People who build and race 1:10 model cars need a strong, plain steering servo that they can drop into any standard tray and forget. Their complaints about cheap ones are stripped gears, slack steering and a centre that has to be set by hand. We want a standard-size digital RC servo: it takes the receiver's pulse and turns a horn to the matching angle.

It works in dry dust and grit, with short hard loads when a wheel meets a kerb. It need not be waterproof. We expect to build 50,000 a year, at a works cost of no more than 12 euros.

We mould small plastics and cut small gears. Any mould for a hard plastic must open without side cores. Assembly is by hand, and nobody on the line sets or adjusts anything.

It must fit these:

- Tray: 42 × 20.5 mm opening, screws on 48 × 10 mm, rubber mounts for 5.4 mm holes with 3.4 mm throats
- Horn: 23-tooth spline, 5.9 mm across, M3 screw
- Receiver: three 0.64 mm square pins at 2.54 mm, 4.8 to 6.0 V, pulses of 1 to 2 ms

| Target | Limit |
|---|---|
| Peak torque at 6 V | 0.71 N·m, for at least 4 s |
| Lasting torque | 0.15 N·m |
| Speed at 6 V, no load | 0.14 s per 60° |
| Peak power drawn | 10.7 W |
| Travel for 1 to 2 ms | 90° |
| Free play at the horn | 1.5° at most |
| Mass | 49 g |
| Depth below the tray's mounting face | 33 mm at most |
| Height above it, to the tip of the output | 16 mm at most |
| Length, lead exit included | 60 mm at most |

**Design reasoning**

**What the steering asks of the motor**

On a 20 mm horn, 0.71 N·m is a pull of 35.5 N. At no load, 0.14 s per 60° is 429°/s, or 71 rpm. The supply sets the third bound: 10.7 W at 6 V is 1.78 A.

The works cost points to a three-pole brushed motor with an iron core. A coreless or brushless motor would answer faster, but it costs more, and the brief doesn't ask for that speed. One of 16 × 17 mm fits upright in the body's 20 mm width. It gives 7.1 mN·m at 2 A, so about 6.3 mN·m at 1.78 A, and runs at 14,500 rpm alone.

The ratio has to serve both ends. At 189.5:1, and with an assumed 70% efficiency, 6.3 mN·m becomes 0.84 N·m. The controller holds the current to 1.7 A, which leaves 0.80, and with the winding 30 K warmer I expect about 0.75. Gears and bearings are reckoned at the full 0.84. The speed needs 13,500 rpm at the motor, and I expect 13,700 with the train's drag. That is only 1% in hand, so a higher ratio would miss the speed.

**Folding 189.5:1 into a 20 mm body**

Three stages would need 5.7:1 each, which is 63 teeth against an 11-tooth pinion. Even at module 0.3 such a wheel is 19.5 mm across, and the case has 17.6 mm between its walls. Four stages it is: 12:52, 12:52, 11:37 and 11:33.

Laid out one after another, the shafts would span 39.8 mm before any gear radius is added, which is too long for a 42 mm opening. So the train folds back and forth. Gears 1 and 3 turn on one centre pin, and gear 2 turns on a pin directly above the motor. From motor to output is then 20.6 mm.

For this to work, the first three stages share one centre distance, 9.6 mm. The last is 11 mm. Modules grow with the load: 0.3, 0.3, 0.4 and 0.5. The pinions have too few teeth to be cut plain, so they have a positive profile shift and the wheels a negative one.

**Which gear may be plastic**

The first wheel's teeth carry 3.5 N (6.3 mN·m on a 1.8 mm radius). That is roughly 26 MPa at the root of a 1.2 mm wide tooth, which acetal can take, and acetal runs quietly at motor speed. It is moulded straight round its steel pinion, whose teeth key it.

The second wheel already sees about 90 MPa, beyond acetal. It and the third wheel are free-cutting brass and the output wheel is aluminium, all turned and hobbed. The three pinions behind the motor are 42CrMo4, because each of their teeth meshes three to four times as often as a wheel's. The motor pinion, against acetal, can be brass.

**True centres in a moulded case**

A milled aluminium case would hold the shafts best. But the nylon mouldings weigh about 13 g, and the same volume in aluminium would weigh twice that and cost more. I choose PA6-GF30 in three layers, all opening straight along the shafts.

The middle case has a 1.5 mm deck. Motor and potentiometer hang below it and the gears stand above it, so one moulding sets the lower end of every shaft. A closed tub would leave no way to bring the motor up to that deck, so the bottom is a separate cover.

Moulded seats wander. I hold the other shafts' seats to 0.12 mm zones from the centre pin's seat, and cut the gears thin to run free: 0.04 mm of backlash in the last mesh, more in the others. At the edge of its zone, a shaft 0.06 mm too close uses up 0.044 mm. Only the small play on pin and bearing is then left, so first mouldings must be measured, and the mould's seats corrected if a mesh binds.

The gear pins are standard 2 mm needle rollers. Brass bushes hold them at both ends, except at the foot of the second pin, which crush ribs grip in the nylon.

**An output that is pulled sideways**

At 0.84 N·m the last mesh pushes with 108 N, and the horn pulls with 42 N above the case. Together they put about 105 N on the lower bearing. A plain bush would be cheaper, but its wear would appear as play at the horn. I use two ball bearings: 6 × 10 × 3 above the wheel and 5 × 9 × 3 below it, the latter rated at 169 N static.

Each has one gripped ring and one that slips, so no pressing force goes through the balls. A wave washer, 19 N/mm squeezed by 0.2 mm, holds the shaft down with about 4 N.

Output wheel, shaft and spline are one piece of 7075-T6 aluminium. At 0.97 cm³ it weighs 2.7 g; in brass it would be 8.2 g, and the servo with its lead 53.6 g. A hardened 2 mm pin in the wheel meets two posts in the top case, 90° each side of centre. At 5.9 mm radius it bears 142 N, so each post cradles it.

A 220° potentiometer sits in line below and covers the 180° between the stops. An acetal coupler turns it. Its key allows one position, and its crush ribs remove the play.

**Body, tray and lead**

The lugs are 2.3 mm thick, with open 5.4 mm holes at 48.4 × 10 mm; the rubber mounts take up the 0.4 mm. Four 2 × 30 mm screws run from the cover through the middle case and form their threads in the top case. Their heads stand 0.8 mm below the cover.

The board lies under the motor, whose tabs are soldered through it, and ribs and ledges clamp its free end. It carries two half bridges, a controller, a regulator, and a 0.02 ohm shunt with an amplifier. By these the controller measures the motor's current and holds it to 1.7 A, at every start as in a stall. These components aren't in the model yet, and must be added to show that they fit. The lead leaves low on the end wall through a rubber grommet, which the closing case squeezes onto the wires. The potentiometer's three wires have a loop and a keyed plug, so they can be connected outside the case. No cable crosses a moving joint.

**Assembly without setting**

Pegs let motor and potentiometer seat one way only. The potentiometer goes in from below, then the motor with its board. From above follow the first gear and its pin, the lower bearing, which overhangs that gear, the second gear, the output and the third gear, which overhangs the output wheel. The top case, grommet, cover and four screws close it.

At its first start the servo feels for both stops and stores their middle as its neutral. For service, the same four screws release top and bottom together, so the gears must be held in place.

**Against the brief**

- Peak torque: to be tested. Estimate 0.80 N·m cold, with the current held to 1.7 A, and 0.75 warm; the controller allows 5 s of stall.
- Lasting torque: to be tested. At 0.5 A I expect 0.2 N·m.
- Kerb loads: not shown. A blow drives the train backwards and can exceed the 0.84 N·m reckoned. Its torque and the tooth stresses must be worked out before release; if the teeth don't hold, they need wider faces or the steering a servo saver.
- Speed: to be tested, with 1% in hand. Motors vary by more, so the maker must guarantee a lowest speed, or the ratio must come down.
- Power: to be tested. Unchecked, 6 V on the 3.27 ohm of cold motor, bridge and lead would draw 11.0 W, 3% too much. With the current held to 1.7 A it is 6 × 1.7 = 10.2 W.
- Travel: to be tested with the control program. The stops leave 45° beyond each end of the commanded 90°.
- Play: to be tested. Estimate 0.9°, up to 1.4° with the moulded centres.
- Mass: to be tested. I estimate 45.5 g before the lead, most of it motor and metal gears, and with 2.6 g of lead and plug, 45.5 + 2.6 = 48.1 g. With only 0.9 g in hand the finished servo must be weighed. The aluminium output gear's wear in grit must be tested too.
- Depth: met, 29.4 mm of 33 with screw heads.
- Height: met, 14.5 mm from the underside of the lugs, which leaves 1.5 mm for the flange of a rubber mount.
- Length: met, 54.4 mm of 60; the grommet ends inside the lugs.
- Tray opening: met, 40.7 × 20.0 mm in 42 × 20.5. The soft grommet sticks out 6.8 mm and must be tilted or bent through.
- Tray screws and rubber mounts: met, as above, with 3.4 mm throats.
- Horn, receiver plug and pulses: sizes as given; the fit of the horn and running at 4.8 V are to be tested.
- Moulds: met; no hard plastic part needs a side core.
- Hand setting: none is planned, but self-centring is to be tested.
- Cost: not costed; quotes must show whether it keeps to 12 euros. The brushed motor, moulded case, free-cutting brass and standard pins serve it; the aluminium output gear costs more than a brass one.

Two weaknesses stay. At peak torque I expect the flanks of the last two wheels, one brass and one aluminium, to yield slightly and bed in. The play this adds isn't in the 1.4° above and has still to be reckoned; beyond 1.5°, the third wheel needs steel and the output wheel a wider face, as a steel one would break the mass limit. And the seams have lips against dust but no seals, and the 0.2 mm gap round the shaft leads to a bearing that is only shielded. If grit gets in on test, they need a gasket and a sealed bearing.

design.py (build123d, millimetres) builds the pieces and their assembly, and ends with product, the parts list, where each made piece names the folder of its shop programs. Its other words: bodies: what moves as one, the first standing still; joins: how the copies of a body hold; joints: a tree, each at 0 in the pose drawn; stops: copies that meet at the end of a range; couples: gears, screws, belts and cables; cables: drawn only; order: each copy with the way it comes from, and how far; show: about six seconds of the product at work; yearly: how many are made in a year; spec: the ratings, loads, sizes and flows of such a product; drives: what moves each axis; tools: tool points with their payload; tolerances: datums, sizes and fits that matter, by piece. Part 1 of 2:

FILE: design.py
"""Standard-size digital radio-control servo: 0.71 N m and 0.14 s per 60 degrees at 6 V, 49 g."""

from collections import namedtuple
from functools import cache
from math import acos, cos, pi, radians, sin, tan

from build123d import *


# ---------------------------------------------------------------- Case, outside
# Heights (_Z) count from the underside of the bottom cover; x runs toward the lead.
LENGTH, WIDTH, HEIGHT = 40.7, 20.0, 39.4
CORNER_R, EDGE_R = 0.8, 0.3
DRAFT = 0.5
STEP_Z, STEP_X, STEP_RUN = 0.7, 15.5, 0.4  # the cover's ends are stepped back for the screw heads
COVER_DRAFT = 4
LOW_SEAM_Z, HIGH_SEAM_Z = 3.6, 24.6
LUG_Z, LUG_T, LUG_SPAN, LUG_R, LUG_ROOT_R = 28.6, 2.3, 54.4, 1.2, 0.8
MOUNT_X, MOUNT_Y, MOUNT_D, THROAT = 48.4, 10.0, 5.4, 3.4  # for the standard servo tray, 48 x 10; rubber mounts take up the difference
LUG_RIB_W, LUG_RIB_H = 1.5, 0.4
SHOULDER_Z, SHOULDER_L = 34.1, 40.2
ROOF_Z, ROOF_FRONT_X, ROOF_RUN, ROOF_R = 37.2, -14.5, 2.0, 3.6
LABEL_X, LABEL_L, LABEL_W, LABEL_R, LABEL_DEPTH = -3.5, 10.0, 15.4, 1.4, 0.2
BOSS_FOOT_R, BOSS_WAIST_R, BOSS_TOP_R, BOSS_Z, RING_R = 9.0, 7.5, 5.6, 39.0, 4.8
OUTPUT_X = LENGTH / 2 - 10

# ---------------------------------------------------------------- Gear train, 189.5:1
Gear = namedtuple("Gear", "module teeth shift backlash", defaults=(0.015,))
PRESSURE_ANGLE = 20
# The wheels are cut under size, to run free on the moulded cases' centres
MOTOR_PINION, FIRST_WHEEL = Gear(0.3, 12, 0.35), Gear(0.3, 52, -0.45, backlash=0.04)
FIRST_PINION, SECOND_WHEEL = Gear(0.3, 12, 0.35), Gear(0.3, 52, -0.45)
SECOND_PINION, THIRD_WHEEL = Gear(0.4, 11, 0.4), Gear(0.4, 37, -0.45)
THIRD_PINION, OUTPUT_WHEEL = Gear(0.5, 11, 0.4), Gear(0.5, 33, -0.4, backlash=0.025)
CENTRE_ZONE, SEAT_ZONE = 0.1, 0.12  # position of the centre pin's moulded seats, and of the other shafts' seats from them


def tip_r(gear):
    return gear.module * (gear.teeth / 2 + 1 + gear.shift)


def root_r(gear):
    return tip_r(gear) - 2.25 * gear.module


def centres(pinion, wheel):
    return pinion.module * (pinion.teeth + wheel.teeth) / 2


CENTRE_X = OUTPUT_X - centres(THIRD_PINION, OUTPUT_WHEEL)
MOTOR_X = CENTRE_X - centres(MOTOR_PINION, FIRST_WHEEL)
PIN_D, CENTRE_PIN_L, SECOND_PIN_L = 2.0, 13.8, 7.8  # DIN 5402 needle rollers
PINION_BORE, BUSH_BORE, PIN_SEAT_D = 2.015, 2.005, 2.02  # on the pins: running in grease, a push fit in brass, and in nylon behind crush ribs
# Free play at the horn: 0.5 degrees from the last mesh and its fits, 0.3 from the third, 0.1 from the other two
WASHER_BORE, WASHER_D, WASHER_T = 2.1, 4.0, 0.1  # thrust washer between the first and third pinions
PRESS, PIN_PRESS, LEAD_IN = 0.04, 0.02, 0.15  # interference on seats and on ground pins, and edge break
BUSH_D, BUSH_L, BUSH_PROUD = 3.6, 1.7, 0.1  # the bushes' faces take the gears' ends
# The bushes and the pinions' seats have a straight knurl; they are drawn smooth
CRUSH_R, CRUSH = 0.4, 0.05  # moulded crush ribs: radius, and half the interference across them
MOTOR_PINION_Z, MOTOR_PINION_L = 23.6, 2.2
FIRST_PINION_Z, FIRST_PINION_L = 23.9, 3.7
FIRST_WHEEL_Z, FIRST_WHEEL_T = 24.0, 1.2
SECOND_WHEEL_Z, SECOND_WHEEL_T = 25.7, 1.5
BELL_D, BELL_BORE, BELL_L, BELL_ROOF = 9.6, 7.8, 5.9, 1.6
SECOND_SEAT_D, SECOND_SEAT_L, SECOND_FACE = 3.5, 1.7, 2.6
THIRD_SEAT_D, THIRD_SEAT_L, THIRD_FACE, THIRD_WHEEL_T = 4.2, 2.1, 4.4, 2.0
THIRD_PINION_Z = FIRST_PINION_Z + FIRST_PINION_L + WASHER_T
THIRD_WHEEL_Z = THIRD_PINION_Z + THIRD_FACE
TOWER_Z = SECOND_WHEEL_Z + BELL_L - SECOND_SEAT_L
END_FLOAT = 0.3  # of the stack on each pin between the two mouldings, drawn lying down; wheels pass each other at 0.5
THRUST_Z = THIRD_WHEEL_Z + THIRD_SEAT_L + END_FLOAT
BUSH_BOSS_Z = THRUST_Z + BUSH_PROUD

# ---------------------------------------------------------------- Output
UPPER_BEARING, LOWER_BEARING = (6, 10, 3), (5, 9, 3)  # MR106ZZ and MR95ZZ: bore, outside, width
# At stall the lower one bears 105 N of its static rating of 169
LOWER_BEARING_Z, UPPER_BEARING_Z = 25.7, 35.1
RACE_T, BEARING_EDGE = 0.5, 0.1
UPPER_SEAT_D, SEAT_RIBS = UPPER_BEARING[1] + 0.1, 12  # in nylon, with crush ribs
LOWER_SEAT_D = LOWER_BEARING[1]  # H7 in aluminium: the output gear slips over the bearing by hand
SHOULDER_R = 0.1  # at most, in the two corners where the lower bearing and the wave washer seat
POST_D, POST_RIBS = LOWER_BEARING[0] - 0.02, 6  # the deck's post grips the lower bearing with crush ribs
HUB_Z, HUB_D = 26.1, 10.8
OUTPUT_WHEEL_Z, OUTPUT_WHEEL_T = 27.6, 4.0
COLLAR_D, COLLAR_T, JOURNAL_D = 6.6, 0.5, 5.99
# A wave washer on the collar holds the output down on its lower bearing with 4 N, and lies flat after 0.1 more
WAVE_BORE, WAVE_D, WAVE_T, WAVE_FITTED, WAVE_FREE = 6.1, 7.6, 0.1, 0.2, 0.4
COLLAR_Z = UPPER_BEARING_Z - WAVE_FITTED
SHAFT_NECK_D = 6.0  # under the collar, where the third wheel passes
SPLINE_TEETH, SPLINE_D, SPLINE_ROOT_D, SPLINE_ANGLE, SPLINE_ROOT_W = 23, 5.9, 5.3, 90, 0.04  # 23T servo horn spline, a V serration
SPLINE_Z, SPLINE_TOP_Z, SPLINE_CHAMFER = 39.9, 43.1, 0.55
RUNOUT_D, RUNOUT_L = 5.2, 0.5  # the groove in which the serration ends
HORN_SCREW_D, HORN_CORE_D, HORN_SINK_D = 3.0, 2.5, 3.8  # M3 horn screw
HORN_THREAD_L, HORN_HOLE_L = 5.5, 7.5
HORN_R = 20  # the arm on which the load is stated
RELIEF_D, RELIEF_L = 8.0, 0.2  # clears the lower bearing's inner ring
SOCKET_D, COUPLER_L, COUPLER_PRESS, CHIP_ROOM = 4.8, 2.1, 0.08, 0.3
KEY_W, KEY_R, KEY_TIP_R = 1.5, 3.2, 3.0  # one keyway, toward the stop pin, clocks the coupler; the key's tip leaves room for its gate
COUPLER_Z = LOWER_BEARING_Z + LOWER_BEARING[2] + RELIEF_L
STOP_PIN_D, STOP_PIN_L, STOP_PIN_R, STOP_PIN_SUNK = 2.0, 5.0, 5.9, 2.6
TRAVEL = 90  # each way from the centre to the stops; pulses of 1 to 2 ms command half of it

# ---------------------------------------------------------------- Motor, potentiometer, board
MOTOR_D, MOTOR_L, MOTOR_CAP_L = 16.0, 17.0, 1.5
MOTOR_BOSS_D, MOTOR_BOSS_L, SHAFT_D, SHAFT_L = 5.0, 1.4, 1.5, 4.7
MOTOR_SCREW_D, MOTOR_SCREW_L, MOTOR_SCREW_Y, MOTOR_TAP_L = 1.6, 3.0, 5.5, 2.2
MAGNET_BORE, CAN_T, ARMATURE_L, POLE_W, COMMUTATOR_D, COMMUTATOR_L = 11.4, 0.7, 8.0, 1.8, 3.6, 2.6
TAB_Y, TAB_W, TAB_T, TAB_L = 5.6, 1.2, 0.3, 1.8
POT_W, POT_H, POT_PILOT_D, POT_PILOT_L = 9.5, 4.5, 4.5, 0.6
POT_EAR_Y, POT_EAR_W, POT_EAR_T, POT_SCREW_D, POT_SCREW_L = 6.7, 3.2, 1.0, 1.7, 5.0
POT_SHAFT_D, POT_SHAFT_L, POT_FLAT, POT_FLAT_L = 3.0, 9.9, 0.7, 2.6
POT_LEG_X, POT_LEG_W, POT_LEG_T, POT_LEG_L, POT_PITCH = 3.6, 0.8, 0.3, 2.5, 2.5
PEG_D, PEG_L, MOTOR_PEG_X, POT_PEG_X = 1.2, 0.7, -5.5, -3.6  # a peg each lets motor and potentiometer seat one way only
POT_DEGREES = 220
VOLTS, MOTOR_OHMS, BRIDGE_OHMS, LEAD_OHMS, PEAK_AMPS, LASTING_AMPS, STALL_SECONDS = 6, 3.0, 0.17, 0.1, 1.7, 0.5, 5
SPEED = 429  # degrees a second at the output, without load
BOARD_Z, BOARD_T = 3.3, 0.8
BOARD_X0, BOARD_X1, BOARD_W, BOARD_NOTCH_X, BOARD_NOSE_W, BOARD_R = -17.6, 14.4, 14.6, -14.4, 8.0, 0.8
BOARD_BOSS_HOLE, TAB_HOLE, LEAD_HOLE = 5.4, 1.4, 0.8
LEAD_PAD_X, LEAD_PAD_PITCH = 12.9, 2.0
SH_AT, SH_PITCH, SH_SOCKET, SH_MATED_H = (9.25, -3.0), 1.0, (2.9, 5.0, 4.25), 6.3  # JST SH, three-way, for the potentiometer
SH_PLUG, SH_KEY, SH_GRIP_H = (1.9, 4.0, 5.0), 0.5, 1.0
DECK_Z, DECK_T = BOARD_Z + BOARD_T + MOTOR_L, 1.5
DECK_TOP_Z = DECK_Z + DECK_T

# ---------------------------------------------------------------- Case, inside
WALL, FLOOR_T, FIT, ROOT_R = 1.2, 1.0, 0.05, 0.3
LIP_H, LIP_T = 1.0, 0.8
ROOM_L, ROOM_W, ROOM_R = 38.1, 17.4, 0.5  # the middle case at its mouth
WELL_L, WELL_W = 37.3, 16.6  # above the deck
SCREW_X, SCREW_Y, SCREW_HEAD_D, SCREW_HEAD_H = 17.8, 7.5, 3.5, 1.5
SCREW_D, SCREW_L, SCREW_PITCH = 2.0, 30.0, 0.6
SCREW_HOLE_D, PILOT_D, PILOT_TOP_Z, POST_R, TOP_POST_R = 2.2, 1.65, 32.4, 2.1, 2.0
MOTOR_HOLE_D, POT_PILOT_HOLE_D, POT_SHAFT_HOLE_D = 1.8, 1.4, 3.3
SPOT_FACE_D, MOTOR_GRIP = 3.5, 1.3  # under the motor screws' heads
RIB_T, POCKET_Z, MOTOR_PLAY = 1.0, 11.5, 0.15
TOWER_D, TOWER_ROOM_Z, TOWER_HEAD_D, PIN_DEPTH, WHEEL_GAP, TIP_GAP = 7.2, 27.0, 3.7, 1.7, 0.4, 0.25
BUSH_BOSS_D, POST_SHOULDER_D, POST_FLAT, POT_BOSS_D = 5.6, 5.8, 2.55, 3.4
POST_Z = LOWER_BEARING_Z + LOWER_BEARING[2] - 0.1
CEILING_Z, SEAT_D, SEAT_Z, SHAFT_HOLE_D = 35.8, 12.0, 34.6, 6.4
STOP_T, STOP_CRADLE, STOP_Y, STOP_Z = 2.6, 0.6, 5.0, 32.1
CLAMP_X, CLAMP_Y, CLAMP_T, CLAMP_CRUSH = 13.3, 6.3, 0.9, 0.04  # two ribs and two ledges clamp the board's free end

# ---------------------------------------------------------------- Lead and plug
WIRE_D, WIRE_PITCH = 1.2, 1.25
SENSOR_WIRE_D, SENSOR_BEND_R, SENSOR_LOOP_X, SENSOR_LOOP_Z = 0.6, 1.9, 0.5, 18.3
LEAD_Z = BOARD_Z - WIRE_D / 2
NECK_L, NECK_W, NECK_H = 1.15, 5.6, 2.7
FLANGE_W, FLANGE_H, FLANGE_T = 8.4, 3.8, 2.0  # proud of the notch all round
NOTCH_H, SLOT_H = 2.4, 1.1  # the shut case squeezes the grommet's neck by a quarter onto the lead
BOOT_W, BOOT_H, BOOT_L, BOOT_TIP_W, BOOT_TIP_H, BOOT_R = 7.8, 4.0, 6.8, 7.0, 3.4, 0.5
PLUG_L, PLUG_W, PLUG_T, PLUG_PITCH, PLUG_CHAMFER = 14.0, 7.9, 2.6, 2.54, 0.6  # three-way servo plug for 0.64 square pins
CAVITY, PLUG_NOSE, PIN_SQUARE = 1.8, 0.8, 0.64
WINDOW_X, WINDOW_L, LATCH_L, LATCH_SLIT = 7.0, 1.6, 2.6, 0.25
CONTACT_L, CONTACT_BOX_L = 11.5, 5.6
COIL_AT, COIL_TURN, COIL_HALF, COIL_R, COIL_TURNS = (65.0, -14.0), -7, 4.8, 9.1, 4
PLUG_AT = (-5.8, 2.0)  # its rear end, within the coil

LIFT = SCREW_HEAD_H - STEP_Z  # the servo stands on its screw heads
SLOPE = tan(radians(DRAFT))
ON_BASE = (Align.CENTER, Align.CENTER, Align.MIN)
CORNERS = [(sx * SCREW_X, sy * SCREW_Y) for sx in (-1, 1) for sy in (-1, 1)]


# ---------------------------------------------------------------- Shared outlines and features
def level(z):
    return Plane.XY.offset(z)


def rounded(length, width, radius, x=0):
    with BuildSketch() as outline:
        with Locations((x, 0)):
            RectangleRounded(length, width, radius)
    return outline.sketch


def case_outline(z, inset=0):
    """The outer wall at a height under the lugs, where the case is widest."""
    inset += (LUG_Z - z) * SLOPE
    return rounded(LENGTH - 2 * inset, WIDTH - 2 * inset, max(CORNER_R - inset, EDGE_R))


def room_outline(length, width, post_r, corner_r=ROOM_R):
    """A room with a screw post in each corner."""
    with BuildSketch() as outline:
        Rectangle(length, width)
        with Locations(*[(x + (5 if x > 0 else -5), y + (5 if y > 0 else -5)) for x, y in CORNERS]):
            RectangleRounded(10 + 2 * post_r, 10 + 2 * post_r, post_r, mode=Mode.SUBTRACT)
        fillet([v for v in outline.vertices() if abs(v.X) > length / 2 - 0.01 or abs(v.Y) > width / 2 - 0.01], corner_r)
    return outline.sketch


def drafted(outline, wide_z, narrow_z, angle=DRAFT, end_r=0):
    """A prism that narrows from one height to another, up or down; end_r rounds its narrow end."""
    with BuildPart() as prism:
        extrude(level(wide_z) * outline, amount=narrow_z - wide_z, dir=(0, 0, 1))
        draft(prism.faces().sort_by(Axis.Z)[1:-1], Plane((0, 0, wide_z), z_dir=(0, 0, narrow_z - wide_z)), angle)
        if end_r:
            fillet(prism.edges().group_by(Axis.Z)[-1 if narrow_z > wide_z else 0], end_r)
    return prism.part


def taper_pin(d, narrow_z, wide_z):
    """A drafted boss or cored hole, of diameter d at its narrow end."""
    length = abs(wide_z - narrow_z)
    with BuildPart() as pin:
        Cone(d / 2, d / 2 + length * SLOPE, length, align=ON_BASE)
    return Plane((0, 0, narrow_z), x_dir=(1, 0, 0), z_dir=(0, 0, wide_z - narrow_z)) * pin.part


def section(*points):
    """Half the section of a round piece, from (radius, height) points."""
    with BuildSketch(Plane.XZ) as half:
        with BuildLine():
            Polyline(*points, close=True)
        make_face()
    return half.sketch


@cache
def teeth(gear):
    """The outline of an involute spur gear, with a tooth on +x."""
    m, z, angle = gear.module, gear.teeth, radians(PRESSURE_ANGLE)
    tip, root, base = tip_r(gear), root_r(gear), m * z / 2 * cos(angle)
    start = max(root + m / 2, base)

    def involute(a):
        return tan(a) - a

    def half_angle(r):
        on_pitch = (pi / 2 + 2 * gear.shift * tan(angle) - gear.backlash / m) / z
        return on_pitch + involute(angle) - involute(acos(min(base / r, 1)))

    def at(r, a):
        return r * cos(a), r * sin(a)

    with BuildSketch() as outline:
        with BuildLine():
            for middle in (2 * pi * k / z for k in range(z)):
                for side in (-1, 1):
                    ThreePointArc(*[at(r, middle + side * half_angle(r)) for r in (start, (start + tip) / 2, tip)])
                ThreePointArc(*[at(tip, middle + k * half_angle(tip)) for k in (-1, 0, 1)])
                ThreePointArc(at(start, middle + half_angle(start)), at(root, middle + pi / z), at(start, middle + 2 * pi / z - half_angle(start)))
        make_face()
    return outline.sketch


def bore_section(d, z0, z1):
    """A through bore with a lead-in at each mouth."""
    r = d / 2
    return section((0, z0), (r + LEAD_IN, z0), (r, z0 + LEAD_IN), (r, z1 - LEAD_IN), (r + LEAD_IN, z1), (0, z1))


def flatted(d, flat):
    with BuildSketch() as outline:
        Circle(d / 2)
        with Locations((flat - d / 2, 0)):
            Rectangle(d, d, align=(Align.MAX, Align.CENTER), mode=Mode.SUBTRACT)
    return outline.sketch


def crush_rib(length):
    """A round rib from z = 0, pointed at its top as a lead-in."""
    with BuildPart() as rib:
        revolve(section((0, 0), (CRUSH_R, 0), (CRUSH_R, length - CRUSH_R), (CRUSH_R / 2, length), (0, length)), Axis.Z)
    return rib.part


def peg():
    """A locating peg from z = 0, with a lead-in."""
    with BuildPart() as pin:
        Cylinder(PEG_D / 2, PEG_L, align=ON_BASE)
        chamfer(pin.edges().sort_by(Axis.Z)[-1], 0.2)
    return pin.part


def serration():
    """The corners of the horn spline's V grooves, whose flanks run on just past the tips."""
    depth = (SPLINE_D - SPLINE_ROOT_D) / 2 + 0.03
    root, mouth = SPLINE_ROOT_W / 2, SPLINE_ROOT_W / 2 + depth * tan(radians(SPLINE_ANGLE / 2))
    groove = [Vector(SPLINE_ROOT_D / 2 + x, y) for x, y in ((depth, -mouth), (0, -root), (0, root), (depth, mouth))]
    return [corner.rotate(Axis.Z, 360 * k / SPLINE_TEETH) for k in range(SPLINE_TEETH) for corner in groove]


def end_wall_x(z):
    return LENGTH / 2 - (LUG_Z - z) * SLOPE


def pinion_room():
    """Takes the motor's boss at its mouth, and its pinion above."""
    return taper_pin(MOTOR_BOSS_D - 0.04, TOWER_ROOM_Z, DECK_Z)


def grommet_notch():
    with BuildPart() as notch:
        with Locations((LENGTH / 2, 0, LEAD_Z)):
            Box(6, NECK_W, NOTCH_H)
    return notch.part


# ---------------------------------------------------------------- Case mouldings
@cache
def top_case_skin():
    lug_top = LUG_Z + LUG_T
    with BuildPart() as roof:  # raised over the gear pins
        add(drafted(rounded(LUG_SPAN, WIDTH, LUG_R), LUG_Z, ROOF_Z))
        sunk = 0.2  # of its height: the slopes run on into the shoulder
        foot_z = SHOULDER_Z - sunk * (ROOF_Z - SHOULDER_Z)
        with BuildSketch(Plane.XZ):
            Polygon((ROOF_FRONT_X - sunk * ROOF_RUN, foot_z), (OUTPUT_X + sunk * ROOF_RUN, foot_z),
                    (OUTPUT_X - ROOF_RUN, ROOF_Z), (ROOF_FRONT_X + ROOF_RUN, ROOF_Z), align=None)
        extrude(amount=WIDTH, both=True, mode=Mode.INTERSECT)
        fillet([e for e in roof.edges() if e.center().X < ROOF_FRONT_X + ROOF_RUN and foot_z + 1 < e.center().Z < ROOF_Z - 1], ROOF_R)
        fillet(roof.edges().group_by(Axis.Z)[-1].sort_by(Axis.X)[:-1], EDGE_R)
    with BuildPart() as lugs:
        add(drafted(rounded(LUG_SPAN, WIDTH, LUG_R), LUG_Z, lug_top + LUG_ROOT_R))
        with BuildSketch(level(lug_top)):  # what is cleared above the lugs leaves a fillet round the shoulder
            Rectangle(2 * LUG_SPAN, 2 * WIDTH)
            RectangleRounded(SHOULDER_L - 2 * FIT - 2 * LUG_T * SLOPE, WIDTH - 2 * FIT - 2 * LUG_T * SLOPE, LUG_R, mode=Mode.SUBTRACT)
        clear = extrude(amount=2, mode=Mode.PRIVATE)
        add(clear.fillet(LUG_ROOT_R, clear.faces().sort_by(Axis.Z)[0].inner_wires()[0].edges()), mode=Mode.SUBTRACT)
    with BuildPart() as skin:
        add(drafted(rounded(SHOULDER_L, WIDTH, LUG_R), LUG_Z, SHOULDER_Z))
        fillet(skin.edges().group_by(Axis.Z)[-1], EDGE_R)
        add(roof.part)
        add(lugs.part)
        add(drafted(case_outline(LUG_Z), LUG_Z, HIGH_SEAM_Z))
        with BuildSketch(Plane.XZ) as rib:  # a low rib along each lug
            root_x, rib_z = SHOULDER_L / 2 - 0.1, lug_top + LUG_RIB_H
            Polygon((root_x - 1, lug_top - 1), (LUG_SPAN / 2 - 1, lug_top - 1), (LUG_SPAN / 2 - 0.1, lug_top), (LUG_SPAN / 2 - 0.1 - LUG_RIB_H, rib_z),
                    (root_x, rib_z), (root_x, rib_z + 2), (root_x - 1, rib_z + 2), align=None)
            fillet([v for v in rib.vertices() if abs(v.X - root_x) + abs(v.Y - rib_z) < 0.01], LUG_ROOT_R + LUG_RIB_H)
            mirror(about=Plane.YZ)
        extrude(amount=LUG_RIB_W / 2, both=True)
        with Locations((OUTPUT_X, 0)):  # output boss, with a raised ring
            add(revolve(section((0, SHOULDER_Z), (BOSS_FOOT_R, SHOULDER_Z), (BOSS_WAIST_R, ROOF_Z), (BOSS_TOP_R, BOSS_Z),
                                (RING_R, BOSS_Z), (RING_R - 0.05, HEIGHT), (0, HEIGHT)), Axis.Z, mode=Mode.PRIVATE))
        fillet([e for e in skin.edges().filter_by(GeomType.CIRCLE) if abs(e.radius - BOSS_TOP_R) < 0.01], 2 * EDGE_R)
        with BuildSketch(level(LUG_Z)):  # four mounting holes, open toward the ends
            with GridLocations(MOUNT_X, MOUNT_Y, 2, 2):
                Circle(MOUNT_D / 2)
            with GridLocations(LUG_SPAN, MOUNT_Y, 2, 2):
                Rectangle(LUG_SPAN - MOUNT_X, THROAT)
        extrude(amount=LUG_T + 0.5, mode=Mode.SUBTRACT)
        extrude(level(ROOF_Z) * rounded(LABEL_L, LABEL_W, LABEL_R, LABEL_X), amount=-LABEL_DEPTH, mode=Mode.SUBTRACT)
    return skin.part


@cache
def make_top_case():
    lip_z, shoulder_ceiling = HIGH_SEAM_Z + LIP_H, SHOULDER_Z - WALL
    seat_r, seat_top = UPPER_SEAT_D / 2, UPPER_BEARING_Z + UPPER_BEARING[2]
    land_r = UPPER_BEARING[1] / 2 - RACE_T
    inner_w = WIDTH - 2 * WALL
    with BuildPart() as room:  # the gear room
        add(drafted(room_outline(SHOULDER_L - 2 * WALL, inner_w, TOP_POST_R), lip_z, shoulder_ceiling, end_r=ROOT_R))
        front = ROOF_FRONT_X + ROOF_RUN
        add(drafted(rounded(OUTPUT_X - ROOF_RUN - front, inner_w - 0.2, ROOF_R - WALL, (front + OUTPUT_X - ROOF_RUN) / 2 - 0.3), shoulder_ceiling - 2 * ROOT_R, CEILING_Z, end_r=ROOT_R))
        with Locations((OUTPUT_X, 0, shoulder_ceiling)):
            Cone(BOSS_FOOT_R - 0.9, SEAT_D / 2 + RIB_T, CEILING_Z - shoulder_ceiling, align=ON_BASE)
        with Locations((OUTPUT_X, 0)):  # round the output wheel
            add(taper_pin(2 * (tip_r(OUTPUT_WHEEL) + TIP_GAP), STOP_Z, lip_z))
        with Locations((MOTOR_X, 0, shoulder_ceiling)):
            Cylinder(tip_r(SECOND_PINION) + TIP_GAP, BUSH_BOSS_Z - shoulder_ceiling, align=ON_BASE)
    with BuildPart() as case:
        add(top_case_skin())
        add(room.part, mode=Mode.SUBTRACT)
        extrude(level(lip_z) * rounded(WELL_L + 2 * (LIP_T + FIT), WELL_W + 2 * (LIP_T + FIT), ROOM_R), amount=-LIP_H, mode=Mode.SUBTRACT)  # rebate
        with Locations((OUTPUT_X, 0, SEAT_Z)):  # bearing seat
            Cylinder(SEAT_D / 2, CEILING_Z - SEAT_Z, align=ON_BASE)
        with Locations((OUTPUT_X, 0)):
            add(revolve(section((0, SEAT_Z), (seat_r + 0.3, SEAT_Z), (seat_r, SEAT_Z + 0.3), (seat_r, seat_top),
                                (land_r, seat_top), (land_r, seat_top + 0.2), (SHAFT_HOLE_D / 2, seat_top + 0.2),
                                (SHAFT_HOLE_D / 2, HEIGHT), (0, HEIGHT)), Axis.Z, mode=Mode.PRIVATE), mode=Mode.SUBTRACT)
        with BuildSketch(level(STOP_Z)):  # two end stops, each with a cradle for the stop pin
            with Locations(*[(OUTPUT_X - STOP_PIN_D / 2 - STOP_T, side * (STOP_Y + inner_w / 2 + 0.3) / 2) for side in (-1, 1)]):
                Rectangle(STOP_T + STOP_CRADLE, inner_w / 2 + 0.3 - STOP_Y, align=(Align.MIN, Align.CENTER))
            with Locations((OUTPUT_X, 0)):
                Circle(seat_r + 0.1, mode=Mode.SUBTRACT)
        add(extrude(amount=CEILING_Z - STOP_Z, mode=Mode.PRIVATE) & top_case_skin())
        with Locations(*[(OUTPUT_X + FIT, side * STOP_PIN_R, STOP_Z) for side in (-1, 1)]):
            Cylinder(STOP_PIN_D / 2 + FIT, SEAT_Z - STOP_Z, align=ON_BASE, mode=Mode.SUBTRACT)
        with Locations((OUTPUT_X, 0, seat_top)):  # crush ribs grip the bearing
            with PolarLocations(UPPER_BEARING[1] / 2 - CRUSH + CRUSH_R, SEAT_RIBS):
                add(crush_rib(seat_top - SEAT_Z - 0.3), rotation=(180, 0, 0))
        with Locations((CENTRE_X, 0, BUSH_BOSS_Z), (MOTOR_X, 0, BUSH_BOSS_Z)):  # seats of the pin bushes
            Cylinder(BUSH_BOSS_D / 2, CEILING_Z - BUSH_BOSS_Z, align=ON_BASE)
            Cylinder((BUSH_D - PRESS) / 2, BUSH_L - BUSH_PROUD, align=ON_BASE, mode=Mode.SUBTRACT)
        pilot = taper_pin(PILOT_D - 0.05, PILOT_TOP_Z, lip_z)
        with Locations(*CORNERS):  # the case screws form their threads here
            add(pilot, mode=Mode.SUBTRACT)
    return case.part


@cache
def make_middle_case():
    lip_z = HIGH_SEAM_Z + LIP_H
    pocket_r = MOTOR_D / 2 + MOTOR_PLAY
    with BuildPart() as room:  # motor and board room
        add(drafted(room_outline(ROOM_L, ROOM_W, POST_R), LOW_SEAM_Z, DECK_Z, end_r=ROOT_R))
        for length, width, x in ((RIB_T + 0.2, WIDTH, MOTOR_X + pocket_r + RIB_T / 2 + 0.1), (RIB_T, WIDTH, MOTOR_X), (MOTOR_D, RIB_T, MOTOR_X - MOTOR_D / 2)):
            add(drafted(rounded(length, width, 0.2, x), DECK_Z, POCKET_Z), mode=Mode.SUBTRACT)  # partition and three ribs round the motor
        with Locations((MOTOR_X, 0)):
            add(taper_pin(2 * pocket_r - 0.02, DECK_Z, POCKET_Z))
    with BuildPart() as clamp:  # two ribs bear on the board's edges and step over the cover's lip
        rib_l, taper = ROOM_W / 2 + 0.2 - CLAMP_Y, (DECK_Z - BOARD_Z) * SLOPE
        with Locations((CLAMP_X, CLAMP_Y + rib_l / 2)):
            add(drafted(rounded(CLAMP_T + 2 * taper, rib_l + 2 * taper, 0.3), DECK_Z + 0.1, BOARD_Z + BOARD_T))
        with Locations((CLAMP_X, ROOM_W / 2 - LIP_T - 0.3, LOW_SEAM_Z)):
            Box(2 * CLAMP_T, rib_l, LIP_H + 0.2, align=(Align.CENTER, Align.MIN, Align.MIN), mode=Mode.SUBTRACT)
        mirror(about=Plane.XZ)
    with BuildSketch() as well:  # the tray above the deck
        add(room_outline(WELL_L, WELL_W, POST_R - 0.2))
        with Locations(*[(OUTPUT_X, side * (POT_EAR_Y + 2)) for side in (-1, 1)]):
            SlotCenterToCenter(4, POT_BOSS_D, rotation=90, mode=Mode.SUBTRACT)
        fillet([v for v in well.vertices() if abs(v.X - OUTPUT_X) < POT_BOSS_D and abs(v.Y) > WELL_W / 2 - 0.01], ROOM_R)
    with BuildPart() as tower:  # carries the second pin over the motor pinion, open toward the first wheel
        with BuildSketch() as plan:
            with Locations((MOTOR_X, 0)):
                Circle(TOWER_D / 2)
            with Locations((CENTRE_X, 0)):
                Circle(tip_r(FIRST_WHEEL) + WHEEL_GAP, mode=Mode.SUBTRACT)
        add(drafted(plan.sketch, DECK_TOP_Z, TOWER_Z))
        with Locations((MOTOR_X, 0)):
            add(taper_pin(TOWER_HEAD_D - 0.05, TOWER_Z, TOWER_ROOM_Z))
    with BuildPart() as case:
        add(drafted(case_outline(HIGH_SEAM_Z), HIGH_SEAM_Z, LOW_SEAM_Z))
        extrude(level(HIGH_SEAM_Z) * rounded(WELL_L + 2 * LIP_T, WELL_W + 2 * LIP_T, ROOM_R), amount=LIP_H)  # lip
        chamfer(case.edges().group_by(Axis.Z)[-1], 0.2)
        add(room.part, mode=Mode.SUBTRACT)
        add(drafted(well.sketch, lip_z, DECK_TOP_Z, end_r=ROOT_R), mode=Mode.SUBTRACT)
        add(tower.part)
        add(clamp.part)
        with Locations((MOTOR_X, 0)):
            add(pinion_room(), mode=Mode.SUBTRACT)
            with Locations((0, 0, TOWER_Z - PIN_DEPTH)):
                Cylinder(PIN_SEAT_D / 2, PIN_DEPTH, align=ON_BASE, mode=Mode.SUBTRACT)
                with PolarLocations(PIN_D / 2 - CRUSH + CRUSH_R, 3, 60):
                    add(crush_rib(PIN_DEPTH - LEAD_IN))
            with Locations((MOTOR_PEG_X, 0, DECK_Z)):
                add(peg(), rotation=(180, 0, 0))
            with Locations((0, -MOTOR_SCREW_Y, DECK_Z), (0, MOTOR_SCREW_Y, DECK_Z)):
                Cylinder(MOTOR_HOLE_D / 2, DECK_T, align=ON_BASE, mode=Mode.SUBTRACT)
                with Locations((0, 0, MOTOR_GRIP)):
                    Cylinder(SPOT_FACE_D / 2, DECK_T - MOTOR_GRIP, align=ON_BASE, mode=Mode.SUBTRACT)
        with Locations((CENTRE_X, 0, DECK_TOP_Z)):  # seat of the centre bush
            Cylinder(BUSH_BOSS_D / 2, FIRST_PINION_Z - BUSH_PROUD - DECK_TOP_Z, align=ON_BASE)
        with Locations((CENTRE_X, 0, FIRST_PINION_Z - BUSH_L)):
            Cylinder((BUSH_D - PRESS) / 2, BUSH_L, align=ON_BASE, mode=Mode.SUBTRACT)
        with BuildSketch(level(DECK_TOP_Z)):  # shoulder of the lower bearing
            with Locations((OUTPUT_X, 0)):
                add(flatted(POST_SHOULDER_D, POST_SHOULDER_D / 2 - POST_FLAT))
        extrude(amount=LOWER_BEARING_Z - DECK_TOP_Z)
        with Locations((OUTPUT_X, 0)):
            with Locations((0, 0, DECK_TOP_Z)):  # ribs from the post to the potentiometer's bosses
                Box(RIB_T, 2 * POT_EAR_Y, FIRST_WHEEL_Z - DECK_TOP_Z + 0.6, align=ON_BASE)
            post_r = POST_D / 2
            add(revolve(section((0, LOWER_BEARING_Z), (post_r, LOWER_BEARING_Z), (post_r, POST_Z - 0.3), (post_r - 0.2, POST_Z), (0, POST_Z)), Axis.Z, mode=Mode.PRIVATE))
            with Locations((0, 0, LOWER_BEARING_Z)):
                with PolarLocations(LOWER_BEARING[0] / 2 + CRUSH - CRUSH_R, POST_RIBS, 30):
                    add(crush_rib(POST_Z - LOWER_BEARING_Z - 0.3))
            add(taper_pin(POT_SHAFT_HOLE_D - 0.1, POST_Z, DECK_Z), mode=Mode.SUBTRACT)
            with Locations((0, 0, DECK_Z)):
                Cylinder((POT_PILOT_D + FIT) / 2, POT_PILOT_L + 0.1, align=ON_BASE, mode=Mode.SUBTRACT)
            with Locations((POT_PEG_X, 0, DECK_Z)):
                Cylinder(PEG_D / 2 + FIT, PEG_L + 0.1, align=ON_BASE, mode=Mode.SUBTRACT)
            with Locations((0, -POT_EAR_Y), (0, POT_EAR_Y)):
                add(taper_pin(POT_PILOT_HOLE_D - 0.05, lip_z, DECK_Z), mode=Mode.SUBTRACT)
        with Locations(*CORNERS):
            add(taper_pin(SCREW_HOLE_D, lip_z, LOW_SEAM_Z), mode=Mode.SUBTRACT)
        add(grommet_notch(), mode=Mode.SUBTRACT)
    return case.part


def cover_skin(bottom_z):
    return drafted(case_outline(LOW_SEAM_Z), LOW_SEAM_Z, bottom_z, COVER_DRAFT, EDGE_R)


@cache
def make_bottom_cover():
    lip_l, lip_w = ROOM_L - 2 * FIT, ROOM_W - 2 * FIT
    lip_z = LOW_SEAM_Z + LIP_H
    with BuildPart() as room:
        add(drafted(room_outline(lip_l - 2 * LIP_T, lip_w - 2 * LIP_T, POST_R + FIT + LIP_T, ROOT_R), lip_z, FLOOR_T, end_r=ROOT_R - FIT))
        with Locations((-STEP_X - 4, 0), (STEP_X + 4, 0)):  # the floor follows the steps
            Box(8 + 1.6, WIDTH, LEAD_Z - NOTCH_H / 2, align=ON_BASE, mode=Mode.SUBTRACT)
        with Locations(*[(CLAMP_X, side * (CLAMP_Y + 1), 0) for side in (-1, 1)]):  # two ledges, each with a bead that crushes under the board
            Box(CLAMP_T, 2, BOARD_Z - 0.1, align=ON_BASE, mode=Mode.SUBTRACT)
            with Locations((0, 0, BOARD_Z + CLAMP_CRUSH - CRUSH_R)):
                Cylinder(CRUSH_R, 2, rotation=(90, 0, 0), mode=Mode.SUBTRACT)
    with BuildPart() as steps:
        with BuildSketch(Plane.XZ):
            Polygon((STEP_X - STEP_RUN, 0), (LENGTH, 0), (LENGTH, 2 * STEP_Z), (STEP_X + STEP_RUN, 2 * STEP_Z), align=None)
            mirror(about=Plane.YZ)
        extrude(amount=WIDTH, both=True)
        pad = rounded(LENGTH, FLANGE_W + 2 * FLOOR_T, ROOM_R, LENGTH / 2)  # the floor runs on under the grommet's flange
        add(drafted(pad, 2 * STEP_Z, 0, COVER_DRAFT), mode=Mode.SUBTRACT)
    with BuildPart() as cover:
        add(cover_skin(0))
        add(steps.part, mode=Mode.SUBTRACT)
        add(cover_skin(STEP_Z))
        extrude(level(LOW_SEAM_Z) * room_outline(lip_l, lip_w, POST_R + FIT), amount=LIP_H)  # lip
        chamfer(cover.edges().group_by(Axis.Z)[-1], 0.2)
        add(room.part, mode=Mode.SUBTRACT)
        with Locations((MOTOR_X, 0, LOW_SEAM_Z)):  # clears the motor's end cap
            Cylinder(MOTOR_D / 2, LIP_H, align=ON_BASE, mode=Mode.SUBTRACT)
        with Locations(*[(x, y, STEP_Z) for x, y in CORNERS]):
            Cylinder(SCREW_HOLE_D / 2, LOW_SEAM_Z - STEP_Z, align=ON_BASE, mode=Mode.SUBTRACT)
        add(grommet_notch(), mode=Mode.SUBTRACT)
        pocket_l = ROOM_L / 2 - BOARD_X1
        pocket = rounded(pocket_l, FLANGE_W + 4 * FIT, EDGE_R, BOARD_X1 + pocket_l / 2)  # for the grommet's flange
        add(drafted(pocket, lip_z, LEAD_Z - FLANGE_H / 2), mode=Mode.SUBTRACT)
    return cover.part


@cache
def make_grommet():
    """Along x from the outer face of the end wall."""
    with BuildPart() as grommet:
        with BuildSketch(Plane.YZ):
            RectangleRounded(BOOT_W, BOOT_H, BOOT_R)
        with BuildSketch(Plane.YZ.offset(BOOT_L)):
            RectangleRounded(BOOT_TIP_W, BOOT_TIP_H, BOOT_R)
        loft()
        with BuildSketch(Plane.YZ):
            RectangleRounded(NECK_W, NECK_H, EDGE_R)
        extrude(amount=-NECK_L)
        with BuildSketch(Plane.YZ.offset(-NECK_L)):
            RectangleRounded(FLANGE_W, FLANGE_H, EDGE_R)
        extrude(amount=-FLANGE_T)
        with BuildSketch(Plane.YZ):
            SlotCenterToCenter(2 * WIRE_PITCH, SLOT_H)
        extrude(amount=BOOT_L, both=True, mode=Mode.SUBTRACT)
    return grommet.part


def plain_pinion(gear, length, bore):
    with BuildPart() as pinion:
        extrude(teeth(gear), amount=length)
        revolve(bore_section(bore, 0, length), Axis.Z, mode=Mode.SUBTRACT)
    return pinion.part


def seated_pinion(gear, face, seat_d, seat_l):
    """Teeth from z = 0; above them the seat that its wheel is pressed on."""
    r, top = (seat_d + PRESS) / 2, face + seat_l
    with BuildPart() as pinion:
        extrude(teeth(gear), amount=face)
        revolve(section((0, face), (r, face), (r, top - 2 * LEAD_IN), (r - LEAD_IN, top), (0, top)), Axis.Z)
        revolve(bore_section(PINION_BORE, 0, top), Axis.Z, mode=Mode.SUBTRACT)
    return pinion.part


@cache
def make_motor_pinion():
    return plain_pinion(MOTOR_PINION, MOTOR_PINION_L, SHAFT_D - PIN_PRESS)


@cache
def make_first_pinion():
    return plain_pinion(FIRST_PINION, FIRST_PINION_L, PINION_BORE)


@cache
def make_first_wheel():
    """Moulded round the first pinion, whose teeth key it."""
    with BuildPart() as wheel:
        extrude(teeth(FIRST_WHEEL), amount=FIRST_WHEEL_T)
        extrude(teeth(FIRST_PINION), amount=FIRST_WHEEL_T, mode=Mode.SUBTRACT)
    return wheel.part


@cache
def make_second_wheel():
    """A bell that covers the tower and lifts its pinion to the third wheel."""
    with BuildPart() as wheel:
        extrude(teeth(SECOND_WHEEL), amount=SECOND_WHEEL_T)
        revolve(section((0, SECOND_WHEEL_T), (BELL_D / 2, SECOND_WHEEL_T), (BELL_D / 2, BELL_L - 0.3), (BELL_D / 2 - 0.3, BELL_L), (0, BELL_L)), Axis.Z)
        Cylinder(BELL_BORE / 2, BELL_L - BELL_ROOF, align=ON_BASE, mode=Mode.SUBTRACT)
        revolve(bore_section(SECOND_SEAT_D, BELL_L - BELL_ROOF, BELL_L), Axis.Z, mode=Mode.SUBTRACT)
    return wheel.part


@cache
def make_second_pinion():
    return seated_pinion(SECOND_PINION, SECOND_FACE, SECOND_SEAT_D, SECOND_SEAT_L)


@cache
def make_third_wheel():
    return plain_pinion(THIRD_WHEEL, THIRD_WHEEL_T, THIRD_SEAT_D)


@cache
def make_third_pinion():
    return seated_pinion(THIRD_PINION, THIRD_FACE, THIRD_SEAT_D, THIRD_SEAT_L)


@cache
def make_output_gear():
    """z = 0 is the face of its hub."""
    wheel, collar, spline, top = (z - HUB_Z for z in (OUTPUT_WHEEL_Z, COLLAR_Z, SPLINE_Z, SPLINE_TOP_Z))
    wheel_top, runout, socket, seat_r = wheel + OUTPUT_WHEEL_T, spline - RUNOUT_L, COUPLER_Z - HUB_Z, LOWER_SEAT_D / 2
    seat, floor = socket - RELIEF_L, socket + COUPLER_L + CHIP_ROOM
    with BuildPart() as gear:
        revolve(section((0, 0), (HUB_D / 2 - LEAD_IN, 0), (HUB_D / 2, LEAD_IN), (HUB_D / 2, wheel_top), (SHAFT_NECK_D / 2, wheel_top),
                        (SHAFT_NECK_D / 2, collar - COLLAR_T), (COLLAR_D / 2, collar - COLLAR_T), (COLLAR_D / 2, collar),
                        (JOURNAL_D / 2, collar), (JOURNAL_D / 2, runout - 0.2), (SPLINE_D / 2, runout), (RUNOUT_D / 2, runout), (RUNOUT_D / 2, spline),
                        (SPLINE_D / 2, spline), (SPLINE_D / 2, top - 1.5 * SPLINE_CHAMFER), (SPLINE_D / 2 - SPLINE_CHAMFER, top), (0, top)), Axis.Z)
        extrude(level(wheel) * teeth(OUTPUT_WHEEL), amount=OUTPUT_WHEEL_T)
        with BuildSketch(level(spline)):
            Circle(SPLINE_D)
            Polygon(*serration(), align=None, mode=Mode.SUBTRACT)
        extrude(amount=top - spline, mode=Mode.SUBTRACT)
        revolve(section((0, 0), (seat_r + LEAD_IN, 0), (seat_r, LEAD_IN), (seat_r, seat), (RELIEF_D / 2, seat), (RELIEF_D / 2, socket),
                        (SOCKET_D / 2, socket), (SOCKET_D / 2, floor), (0, floor)), Axis.Z, mode=Mode.SUBTRACT)
        fillet([e for e in gear.edges().filter_by(GeomType.CIRCLE) for r, z in ((seat_r, seat), (JOURNAL_D / 2, collar))
                if abs(e.radius - r) + abs(e.arc_center.Z - z) < 0.001], SHOULDER_R)
        with BuildSketch(level(socket)):  # keyway for the coupler
            Rectangle(KEY_R, KEY_W, align=(Align.MIN, Align.CENTER))
        extrude(amount=COUPLER_L, mode=Mode.SUBTRACT)
        point = HORN_CORE_D / 2 / tan(radians(59))
        revolve(section((0, top), (HORN_SINK_D / 2, top), (HORN_SCREW_D / 2, top - (HORN_SINK_D - HORN_SCREW_D) / 2), (HORN_SCREW_D / 2, top - HORN_THREAD_L),
                        (HORN_CORE_D / 2, top - HORN_THREAD_L), (HORN_CORE_D / 2, top - HORN_HOLE_L), (0, top - HORN_HOLE_L - point)), Axis.Z, mode=Mode.SUBTRACT)
        with Locations((STOP_PIN_R, 0, wheel_top)):  # for the stop pin
            Cylinder((STOP_PIN_D - PIN_PRESS) / 2, STOP_PIN_SUNK + CHIP_ROOM, align=(Align.CENTER, Align.CENTER, Align.MAX), mode=Mode.SUBTRACT)
    return gear.part


@cache
def make_coupler():
    """Its key lies opposite the flat of its bore, so that it fits one way; crush ribs take out its play on the potentiometer's shaft."""
    with BuildPart() as coupler:
        with BuildSketch():
            Circle((SOCKET_D + COUPLER_PRESS) / 2)
            Rectangle(KEY_TIP_R, KEY_W - FIT, align=(Align.MIN, Align.CENTER))
        extrude(amount=COUPLER_L)
        chamfer(coupler.edges().group_by(Axis.Z)[-1], LEAD_IN)
        extrude(flatted(POT_SHAFT_D + COUPLER_PRESS, POT_FLAT), amount=COUPLER_L, mode=Mode.SUBTRACT)
        with Locations((0, 0, COUPLER_L)):
            with Locations(*[(POT_FLAT - POT_SHAFT_D / 2 + CRUSH - CRUSH_R, side * POT_SHAFT_D / 4) for side in (-1, 1)]):
                add(crush_rib(COUPLER_L - LEAD_IN), rotation=(180, 0, 0))
            with PolarLocations(POT_SHAFT_D / 2 - CRUSH + CRUSH_R, 2, -45, 90, endpoint=True):
                add(crush_rib(COUPLER_L - LEAD_IN), rotation=(180, 0, 0))
    return coupler.part


@cache
def make_pin_bush():
    r = BUSH_D / 2
    with BuildPart() as bush:
        revolve(section((0, 0), (r - LEAD_IN, 0), (r, LEAD_IN), (r, BUSH_L - LEAD_IN), (r - LEAD_IN, BUSH_L), (0, BUSH_L)), Axis.Z)
        revolve(bore_section(BUSH_BORE, 0, BUSH_L), Axis.Z, mode=Mode.SUBTRACT)
    return bush.part


# ---------------------------------------------------------------- Board
def board_corners():
    y, nose = BOARD_W / 2, BOARD_NOSE_W / 2
    half = [(BOARD_X0, nose), (BOARD_NOTCH_X, nose), (BOARD_NOTCH_X, y), (BOARD_X1, y)]
    return [(x, -y) for x, y in half] + half[::-1]


TAB_PADS = [(MOTOR_X, side * TAB_Y) for side in (-1, 1)]
LEAD_PADS = [(LEAD_PAD_X, k * LEAD_PAD_PITCH) for k in (-1, 0, 1)]  # signal, supply, ground


@cache
def make_board():
    with BuildPart() as board:
        with BuildSketch() as outline:
            Polygon(*board_corners(), align=None)
            fillet(outline.vertices(), BOARD_R)
            for d, places in ((BOARD_BOSS_HOLE, [(MOTOR_X, 0)]), (TAB_HOLE, TAB_PADS), (LEAD_HOLE, LEAD_PADS)):
                with Locations(*places):
                    Circle(d / 2, mode=Mode.SUBTRACT)
        extrude(amount=BOARD_T)
    return board.part


# ---------------------------------------------------------------- Bought parts
@cache
def make_motor():
    """z = 0 is its front face."""
    r, cap = MOTOR_D / 2, MOTOR_CAP_L - MOTOR_L
    with BuildPart() as motor:
        revolve(section((0, MOTOR_BOSS_L), (MOTOR_BOSS_D / 2 - 0.3, MOTOR_BOSS_L), (MOTOR_BOSS_D / 2, MOTOR_BOSS_L - 0.3), (MOTOR_BOSS_D / 2, 0),
                        (r - 0.5, 0), (r, -0.5), (r, cap), (r - 0.3, cap), (r - 0.3, -MOTOR_L), (MOTOR_BOSS_D / 2, -MOTOR_L),
                        (MOTOR_BOSS_D / 2, -MOTOR_L - MOTOR_BOSS_L + 0.3), (MOTOR_BOSS_D / 2 - 0.3, -MOTOR_L - MOTOR_BOSS_L), (0, -MOTOR_L - MOTOR_BOSS_L)), Axis.Z)
        with Locations((0, 0, -MOTOR_L)):
            Cylinder(SHAFT_D / 2 + 0.02, MOTOR_L + MOTOR_BOSS_L, align=ON_BASE, mode=Mode.SUBTRACT)
        magnet_top = -MOTOR_TAP_L - 0.3
        revolve(section((0, magnet_top), (MAGNET_BORE / 2, magnet_top), (MAGNET_BORE / 2, magnet_top - ARMATURE_L - 2), (r - CAN_T, magnet_top - ARMATURE_L - 2),
                        (r - CAN_T, cap), (0, cap)), Axis.Z, mode=Mode.SUBTRACT)  # room for the armature, inside the magnets
        with Locations((0, -MOTOR_SCREW_Y, -MOTOR_TAP_L), (0, MOTOR_SCREW_Y, -MOTOR_TAP_L)):
            Cylinder(MOTOR_SCREW_D / 2, MOTOR_TAP_L, align=ON_BASE, mode=Mode.SUBTRACT)
        with Locations((MOTOR_PEG_X, 0, -PEG_L - 0.3)):  # a third hole, for the deck's peg
            Cylinder(PEG_D / 2 + 2 * FIT, PEG_L + 0.3, align=ON_BASE, mode=Mode.SUBTRACT)
        with Locations((0, -TAB_Y, -MOTOR_L - TAB_L), (0, TAB_Y, -MOTOR_L - TAB_L)):
            Box(TAB_W, TAB_T, TAB_L, align=ON_BASE)
    return motor.part


def round_pin(d, length, edge):
    with BuildPart() as pin:
        Cylinder(d / 2, length, align=ON_BASE)
        chamfer(pin.edges().filter_by(GeomType.CIRCLE), edge)
    return pin.part


@cache
def make_motor_rotor():
    """Shaft, three wound poles and commutator; z = 0 is the shaft's rear end."""
    r, stack_z = MAGNET_BORE / 2 - 0.3, MOTOR_L - MOTOR_TAP_L - 1.3 - ARMATURE_L
    with BuildPart() as rotor:
        add(round_pin(SHAFT_D, MOTOR_L + SHAFT_L, LEAD_IN))
        with BuildSketch(level(stack_z)):
            Circle(r)
            Circle(r - 0.9, mode=Mode.SUBTRACT)
            with PolarLocations(r, 3, 60):
                Rectangle(3, POLE_W, mode=Mode.SUBTRACT)
            with PolarLocations(0, 3):
                Rectangle(r - 0.5, POLE_W, align=(Align.MIN, Align.CENTER))
        extrude(amount=ARMATURE_L)
        with BuildSketch(level(stack_z - 0.8)):
            with PolarLocations(r / 2, 3):
                RectangleRounded(r / 2 - 0.4, 2.4 * POLE_W, 0.6)
        extrude(amount=ARMATURE_L + 1.6)
        with Locations((0, 0, MOTOR_CAP_L + 0.3)):
            Cylinder(COMMUTATOR_D / 2, COMMUTATOR_L, align=ON_BASE)
    return rotor.part

@cache
def make_potentiometer():
    """z = 0 is the face that lies on the deck."""
    with BuildPart() as pot:
        extrude(rounded(POT_W, POT_W, 0.8), amount=-POT_H)
        with BuildSketch():
            SlotCenterToCenter(2 * POT_EAR_Y, POT_EAR_W, rotation=90)
            with Locations((0, -POT_EAR_Y), (0, POT_EAR_Y)):
                Circle(POT_SCREW_D / 2 + 0.1, mode=Mode.SUBTRACT)
        extrude(amount=-POT_EAR_T)
        Cylinder(POT_PILOT_D / 2, POT_PILOT_L, align=ON_BASE)
        with Locations((POT_PEG_X, 0)):
            add(peg())
        with Locations(*[(POT_LEG_X, k * POT_PITCH, -POT_H - POT_LEG_L) for k in (-1, 0, 1)]):
            Box(POT_LEG_T, POT_LEG_W, POT_LEG_L, align=ON_BASE)
        with Locations((0, 0, 1 - POT_H)):
            Cylinder(POT_SHAFT_D / 2 + 0.02, POT_H + POT_PILOT_L, align=ON_BASE, mode=Mode.SUBTRACT)
    return pot.part


@cache
def make_potentiometer_shaft():
    with BuildPart() as shaft:
        with BuildSketch(level(1 - POT_H)):
            Circle(POT_SHAFT_D / 2)
        extrude(amount=POT_H - 1 + POT_SHAFT_L - POT_FLAT_L)
        extrude(level(POT_SHAFT_L - POT_FLAT_L) * flatted(POT_SHAFT_D, POT_FLAT), amount=POT_FLAT_L)
        chamfer(shaft.edges().group_by(Axis.Z)[-1], 0.3)
    return shaft.part


def bearing_ring(size, outer):
    """The outer ring carries the shields, with the balls between them."""
    bore, outside, width = size
    r0, r1, e = bore / 2, outside / 2, BEARING_EDGE
    with BuildPart() as ring:
        if outer:
            lip, shield = r1 - RACE_T, r0 + RACE_T - 0.07
            revolve(section((lip, 0), (r1 - e, 0), (r1, e), (r1, width - e), (r1 - e, width), (lip, width), (lip, width - 0.2),
                            (shield, width - 0.2), (shield, 0.2), (lip, 0.2)), Axis.Z)
        else:
            land = r0 + RACE_T - 0.1
            revolve(section((r0 + e, 0), (land, 0), (land, width), (r0 + e, width), (r0, width - e), (r0, e)), Axis.Z)
    return ring.part


def make_upper_bearing_outer():
    return bearing_ring(UPPER_BEARING, True)


def make_upper_bearing_inner():
    return bearing_ring(UPPER_BEARING, False)


def make_lower_bearing_outer():
    return bearing_ring(LOWER_BEARING, True)


def make_lower_bearing_inner():
    return bearing_ring(LOWER_BEARING, False)


def washer(bore, d, height):
    with BuildPart() as ring:
        with BuildSketch():
            Circle(d / 2)
            Circle(bore / 2, mode=Mode.SUBTRACT)
        extrude(amount=height)
    return ring.part


def make_thrust_washer():
    return washer(WASHER_BORE, WASHER_D, WASHER_T)


def make_wave_washer():
    return washer(WAVE_BORE, WAVE_D, WAVE_FITTED)  # drawn flat at its fitted height


def make_centre_pin():
    return round_pin(PIN_D, CENTRE_PIN_L, 0.2)


def make_second_pin():
    return round_pin(PIN_D, SECOND_PIN_L, 0.2)


def make_stop_pin():
    return round_pin(STOP_PIN_D, STOP_PIN_L, 0.2)


def pan_screw(d, length, head_d, head_h, tip_d, tip_l):
    with BuildPart() as screw:
        Cylinder(head_d / 2, head_h, align=ON_BASE)
        fillet(screw.edges().sort_by(Axis.Z)[-1], head_h / 2)
        revolve(section((0, 0), (d / 2, 0), (d / 2, tip_l - length), (tip_d / 2, -length), (0, -length)), Axis.Z)
        with BuildSketch(level(head_h)):
            Rectangle(d, d / 4)
            Rectangle(d / 4, d)
        extrude(amount=-head_h / 2, mode=Mode.SUBTRACT)
    return screw.part


def make_case_screw():
    return pan_screw(SCREW_D, SCREW_L, SCREW_HEAD_D, SCREW_HEAD_H, 1.4, SCREW_PITCH)


def make_potentiometer_screw():
    return pan_screw(POT_SCREW_D, POT_SCREW_L, 3.2, 1.4, 0.3, 1.4)


def make_motor_screw():
    return pan_screw(MOTOR_SCREW_D, MOTOR_SCREW_L, 3.2, 1.3, 1.2, 0.2)


def sensor_plug_outline(squeeze=0):
    """Two keys on one side let it enter one way."""
    thick, wide, _ = SH_PLUG
    with BuildSketch() as outline:
        Rectangle(thick - squeeze, wide)
        with Locations(*[(thick / 2, side * (wide + SH_KEY / 2) / 2) for side in (-1, 1)]):
            Rectangle(SH_KEY, SH_KEY / 2, align=(Align.MAX, Align.CENTER))
    return outline.sketch


def make_sensor_socket():
    """z = 0 is the board's top."""
    with BuildPart() as socket:
        Box(*SH_SOCKET, align=ON_BASE)
        extrude(level(SH_MATED_H - SH_PLUG[2]) * sensor_plug_outline(PRESS), amount=SH_PLUG[2], mode=Mode.SUBTRACT)
    return socket.part


def make_sensor_plug():
    """z = 0 is its nose."""
    with BuildPart() as plug:
        extrude(sensor_plug_outline(), amount=SH_PLUG[2])
        with Locations((0, 0, SH_PLUG[2] - SH_GRIP_H)):
            Box(SH_PLUG[0], SH_SOCKET[1], SH_GRIP_H, align=ON_BASE)
        with GridLocations(0, SH_PITCH, 1, 3):
            with Locations((0, 0, SH_PLUG[2] - SH_GRIP_H)):
                Cylinder(SENSOR_WIRE_D / 2 + FIT, SH_GRIP_H, align=ON_BASE, mode=Mode.SUBTRACT)
    return plug.part


def make_plug_housing():
    """On edge: along x from its rear end, the latches toward -y."""
    ways = [(0, k * PLUG_PITCH) for k in (-1, 0, 1)]
    with BuildPart() as plug:
        with BuildSketch(Plane.YZ) as outline:
            Rectangle(PLUG_T, PLUG_W)
            chamfer(outline.vertices().group_by(Axis.X)[-1], PLUG_CHAMFER)  # keys the plug in the receiver
        extrude(amount=PLUG_L)
        with BuildSketch(Plane.YZ):  # grip
            RectangleRounded(PLUG_T, PLUG_W, 0.1)
        extrude(amount=WINDOW_X - LATCH_L)
        with BuildSketch(Plane.YZ):
            with Locations(*ways):
                Rectangle(CAVITY, CAVITY)
        extrude(amount=PLUG_L - PLUG_NOSE, mode=Mode.SUBTRACT)
        with BuildSketch(Plane.YZ):
            with Locations(*ways):
                Rectangle(PIN_SQUARE + 0.3, PIN_SQUARE + 0.3)
        extrude(amount=PLUG_L, mode=Mode.SUBTRACT)
        with BuildSketch(Plane.XZ.offset(PLUG_T / 2)):  # windows, each with a latch tongue
            with Locations(*ways):
                with Locations((WINDOW_X - LATCH_L, 0)):
                    Rectangle(LATCH_L + WINDOW_L, CAVITY, align=(Align.MIN, Align.CENTER))
                    Rectangle(LATCH_L, CAVITY - 2 * LATCH_SLIT, align=(Align.MIN, Align.CENTER), mode=Mode.SUBTRACT)
        extrude(amount=-PLUG_T / 2, mode=Mode.SUBTRACT)
        with BuildSketch():  # the tongues' barbs
            Polygon((WINDOW_X - 1.5, -CAVITY / 2), (WINDOW_X, -CAVITY / 2), (WINDOW_X, 0.35 - CAVITY / 2), align=None)
        barb = extrude(amount=CAVITY / 2 - LATCH_SLIT, both=True, mode=Mode.PRIVATE)
        with Locations(*[(0, 0, z) for _, z in ways]):
            add(barb)
    return plug.part


def make_plug_contact():
    """A square socket and, behind it, the crimp; along x from its nose."""
    side = CAVITY - 2 * FIT
    with BuildPart() as contact:
        with BuildSketch(Plane.YZ):
            RectangleRounded(side, side, EDGE_R)
        extrude(amount=-(PLUG_L - PLUG_NOSE - WINDOW_X - FIT))
        with BuildSketch(Plane.YZ):
            with Locations((0.2, 0)):
                Circle(WIRE_D / 2)
        extrude(amount=-CONTACT_L)
        with BuildSketch(Plane.YZ):
            Rectangle(PIN_SQUARE, PIN_SQUARE)
        extrude(amount=-CONTACT_BOX_L, mode=Mode.SUBTRACT)
    return contact.part


# ---------------------------------------------------------------- Places and wiring
def place(x=0, y=0, z=0, turn=0, flip=False):
    return Location((x, y, z + LIFT)) * Rot(0, 0, turn) * Rot(180 * flip, 0, 0)


def spot(x, y, z):
    return [x, y, z + LIFT]


COIL = Location((*COIL_AT, 0), (0, 0, COIL_TURN))
PLUG = COIL * Pos(*PLUG_AT, PLUG_W / 2)


def coil_point(x, y, z, heading):
    way = radians(heading + COIL_TURN)
    return ["frame", list((COIL * Pos(x, y, z)).position), [cos(way), sin(way), 0]]
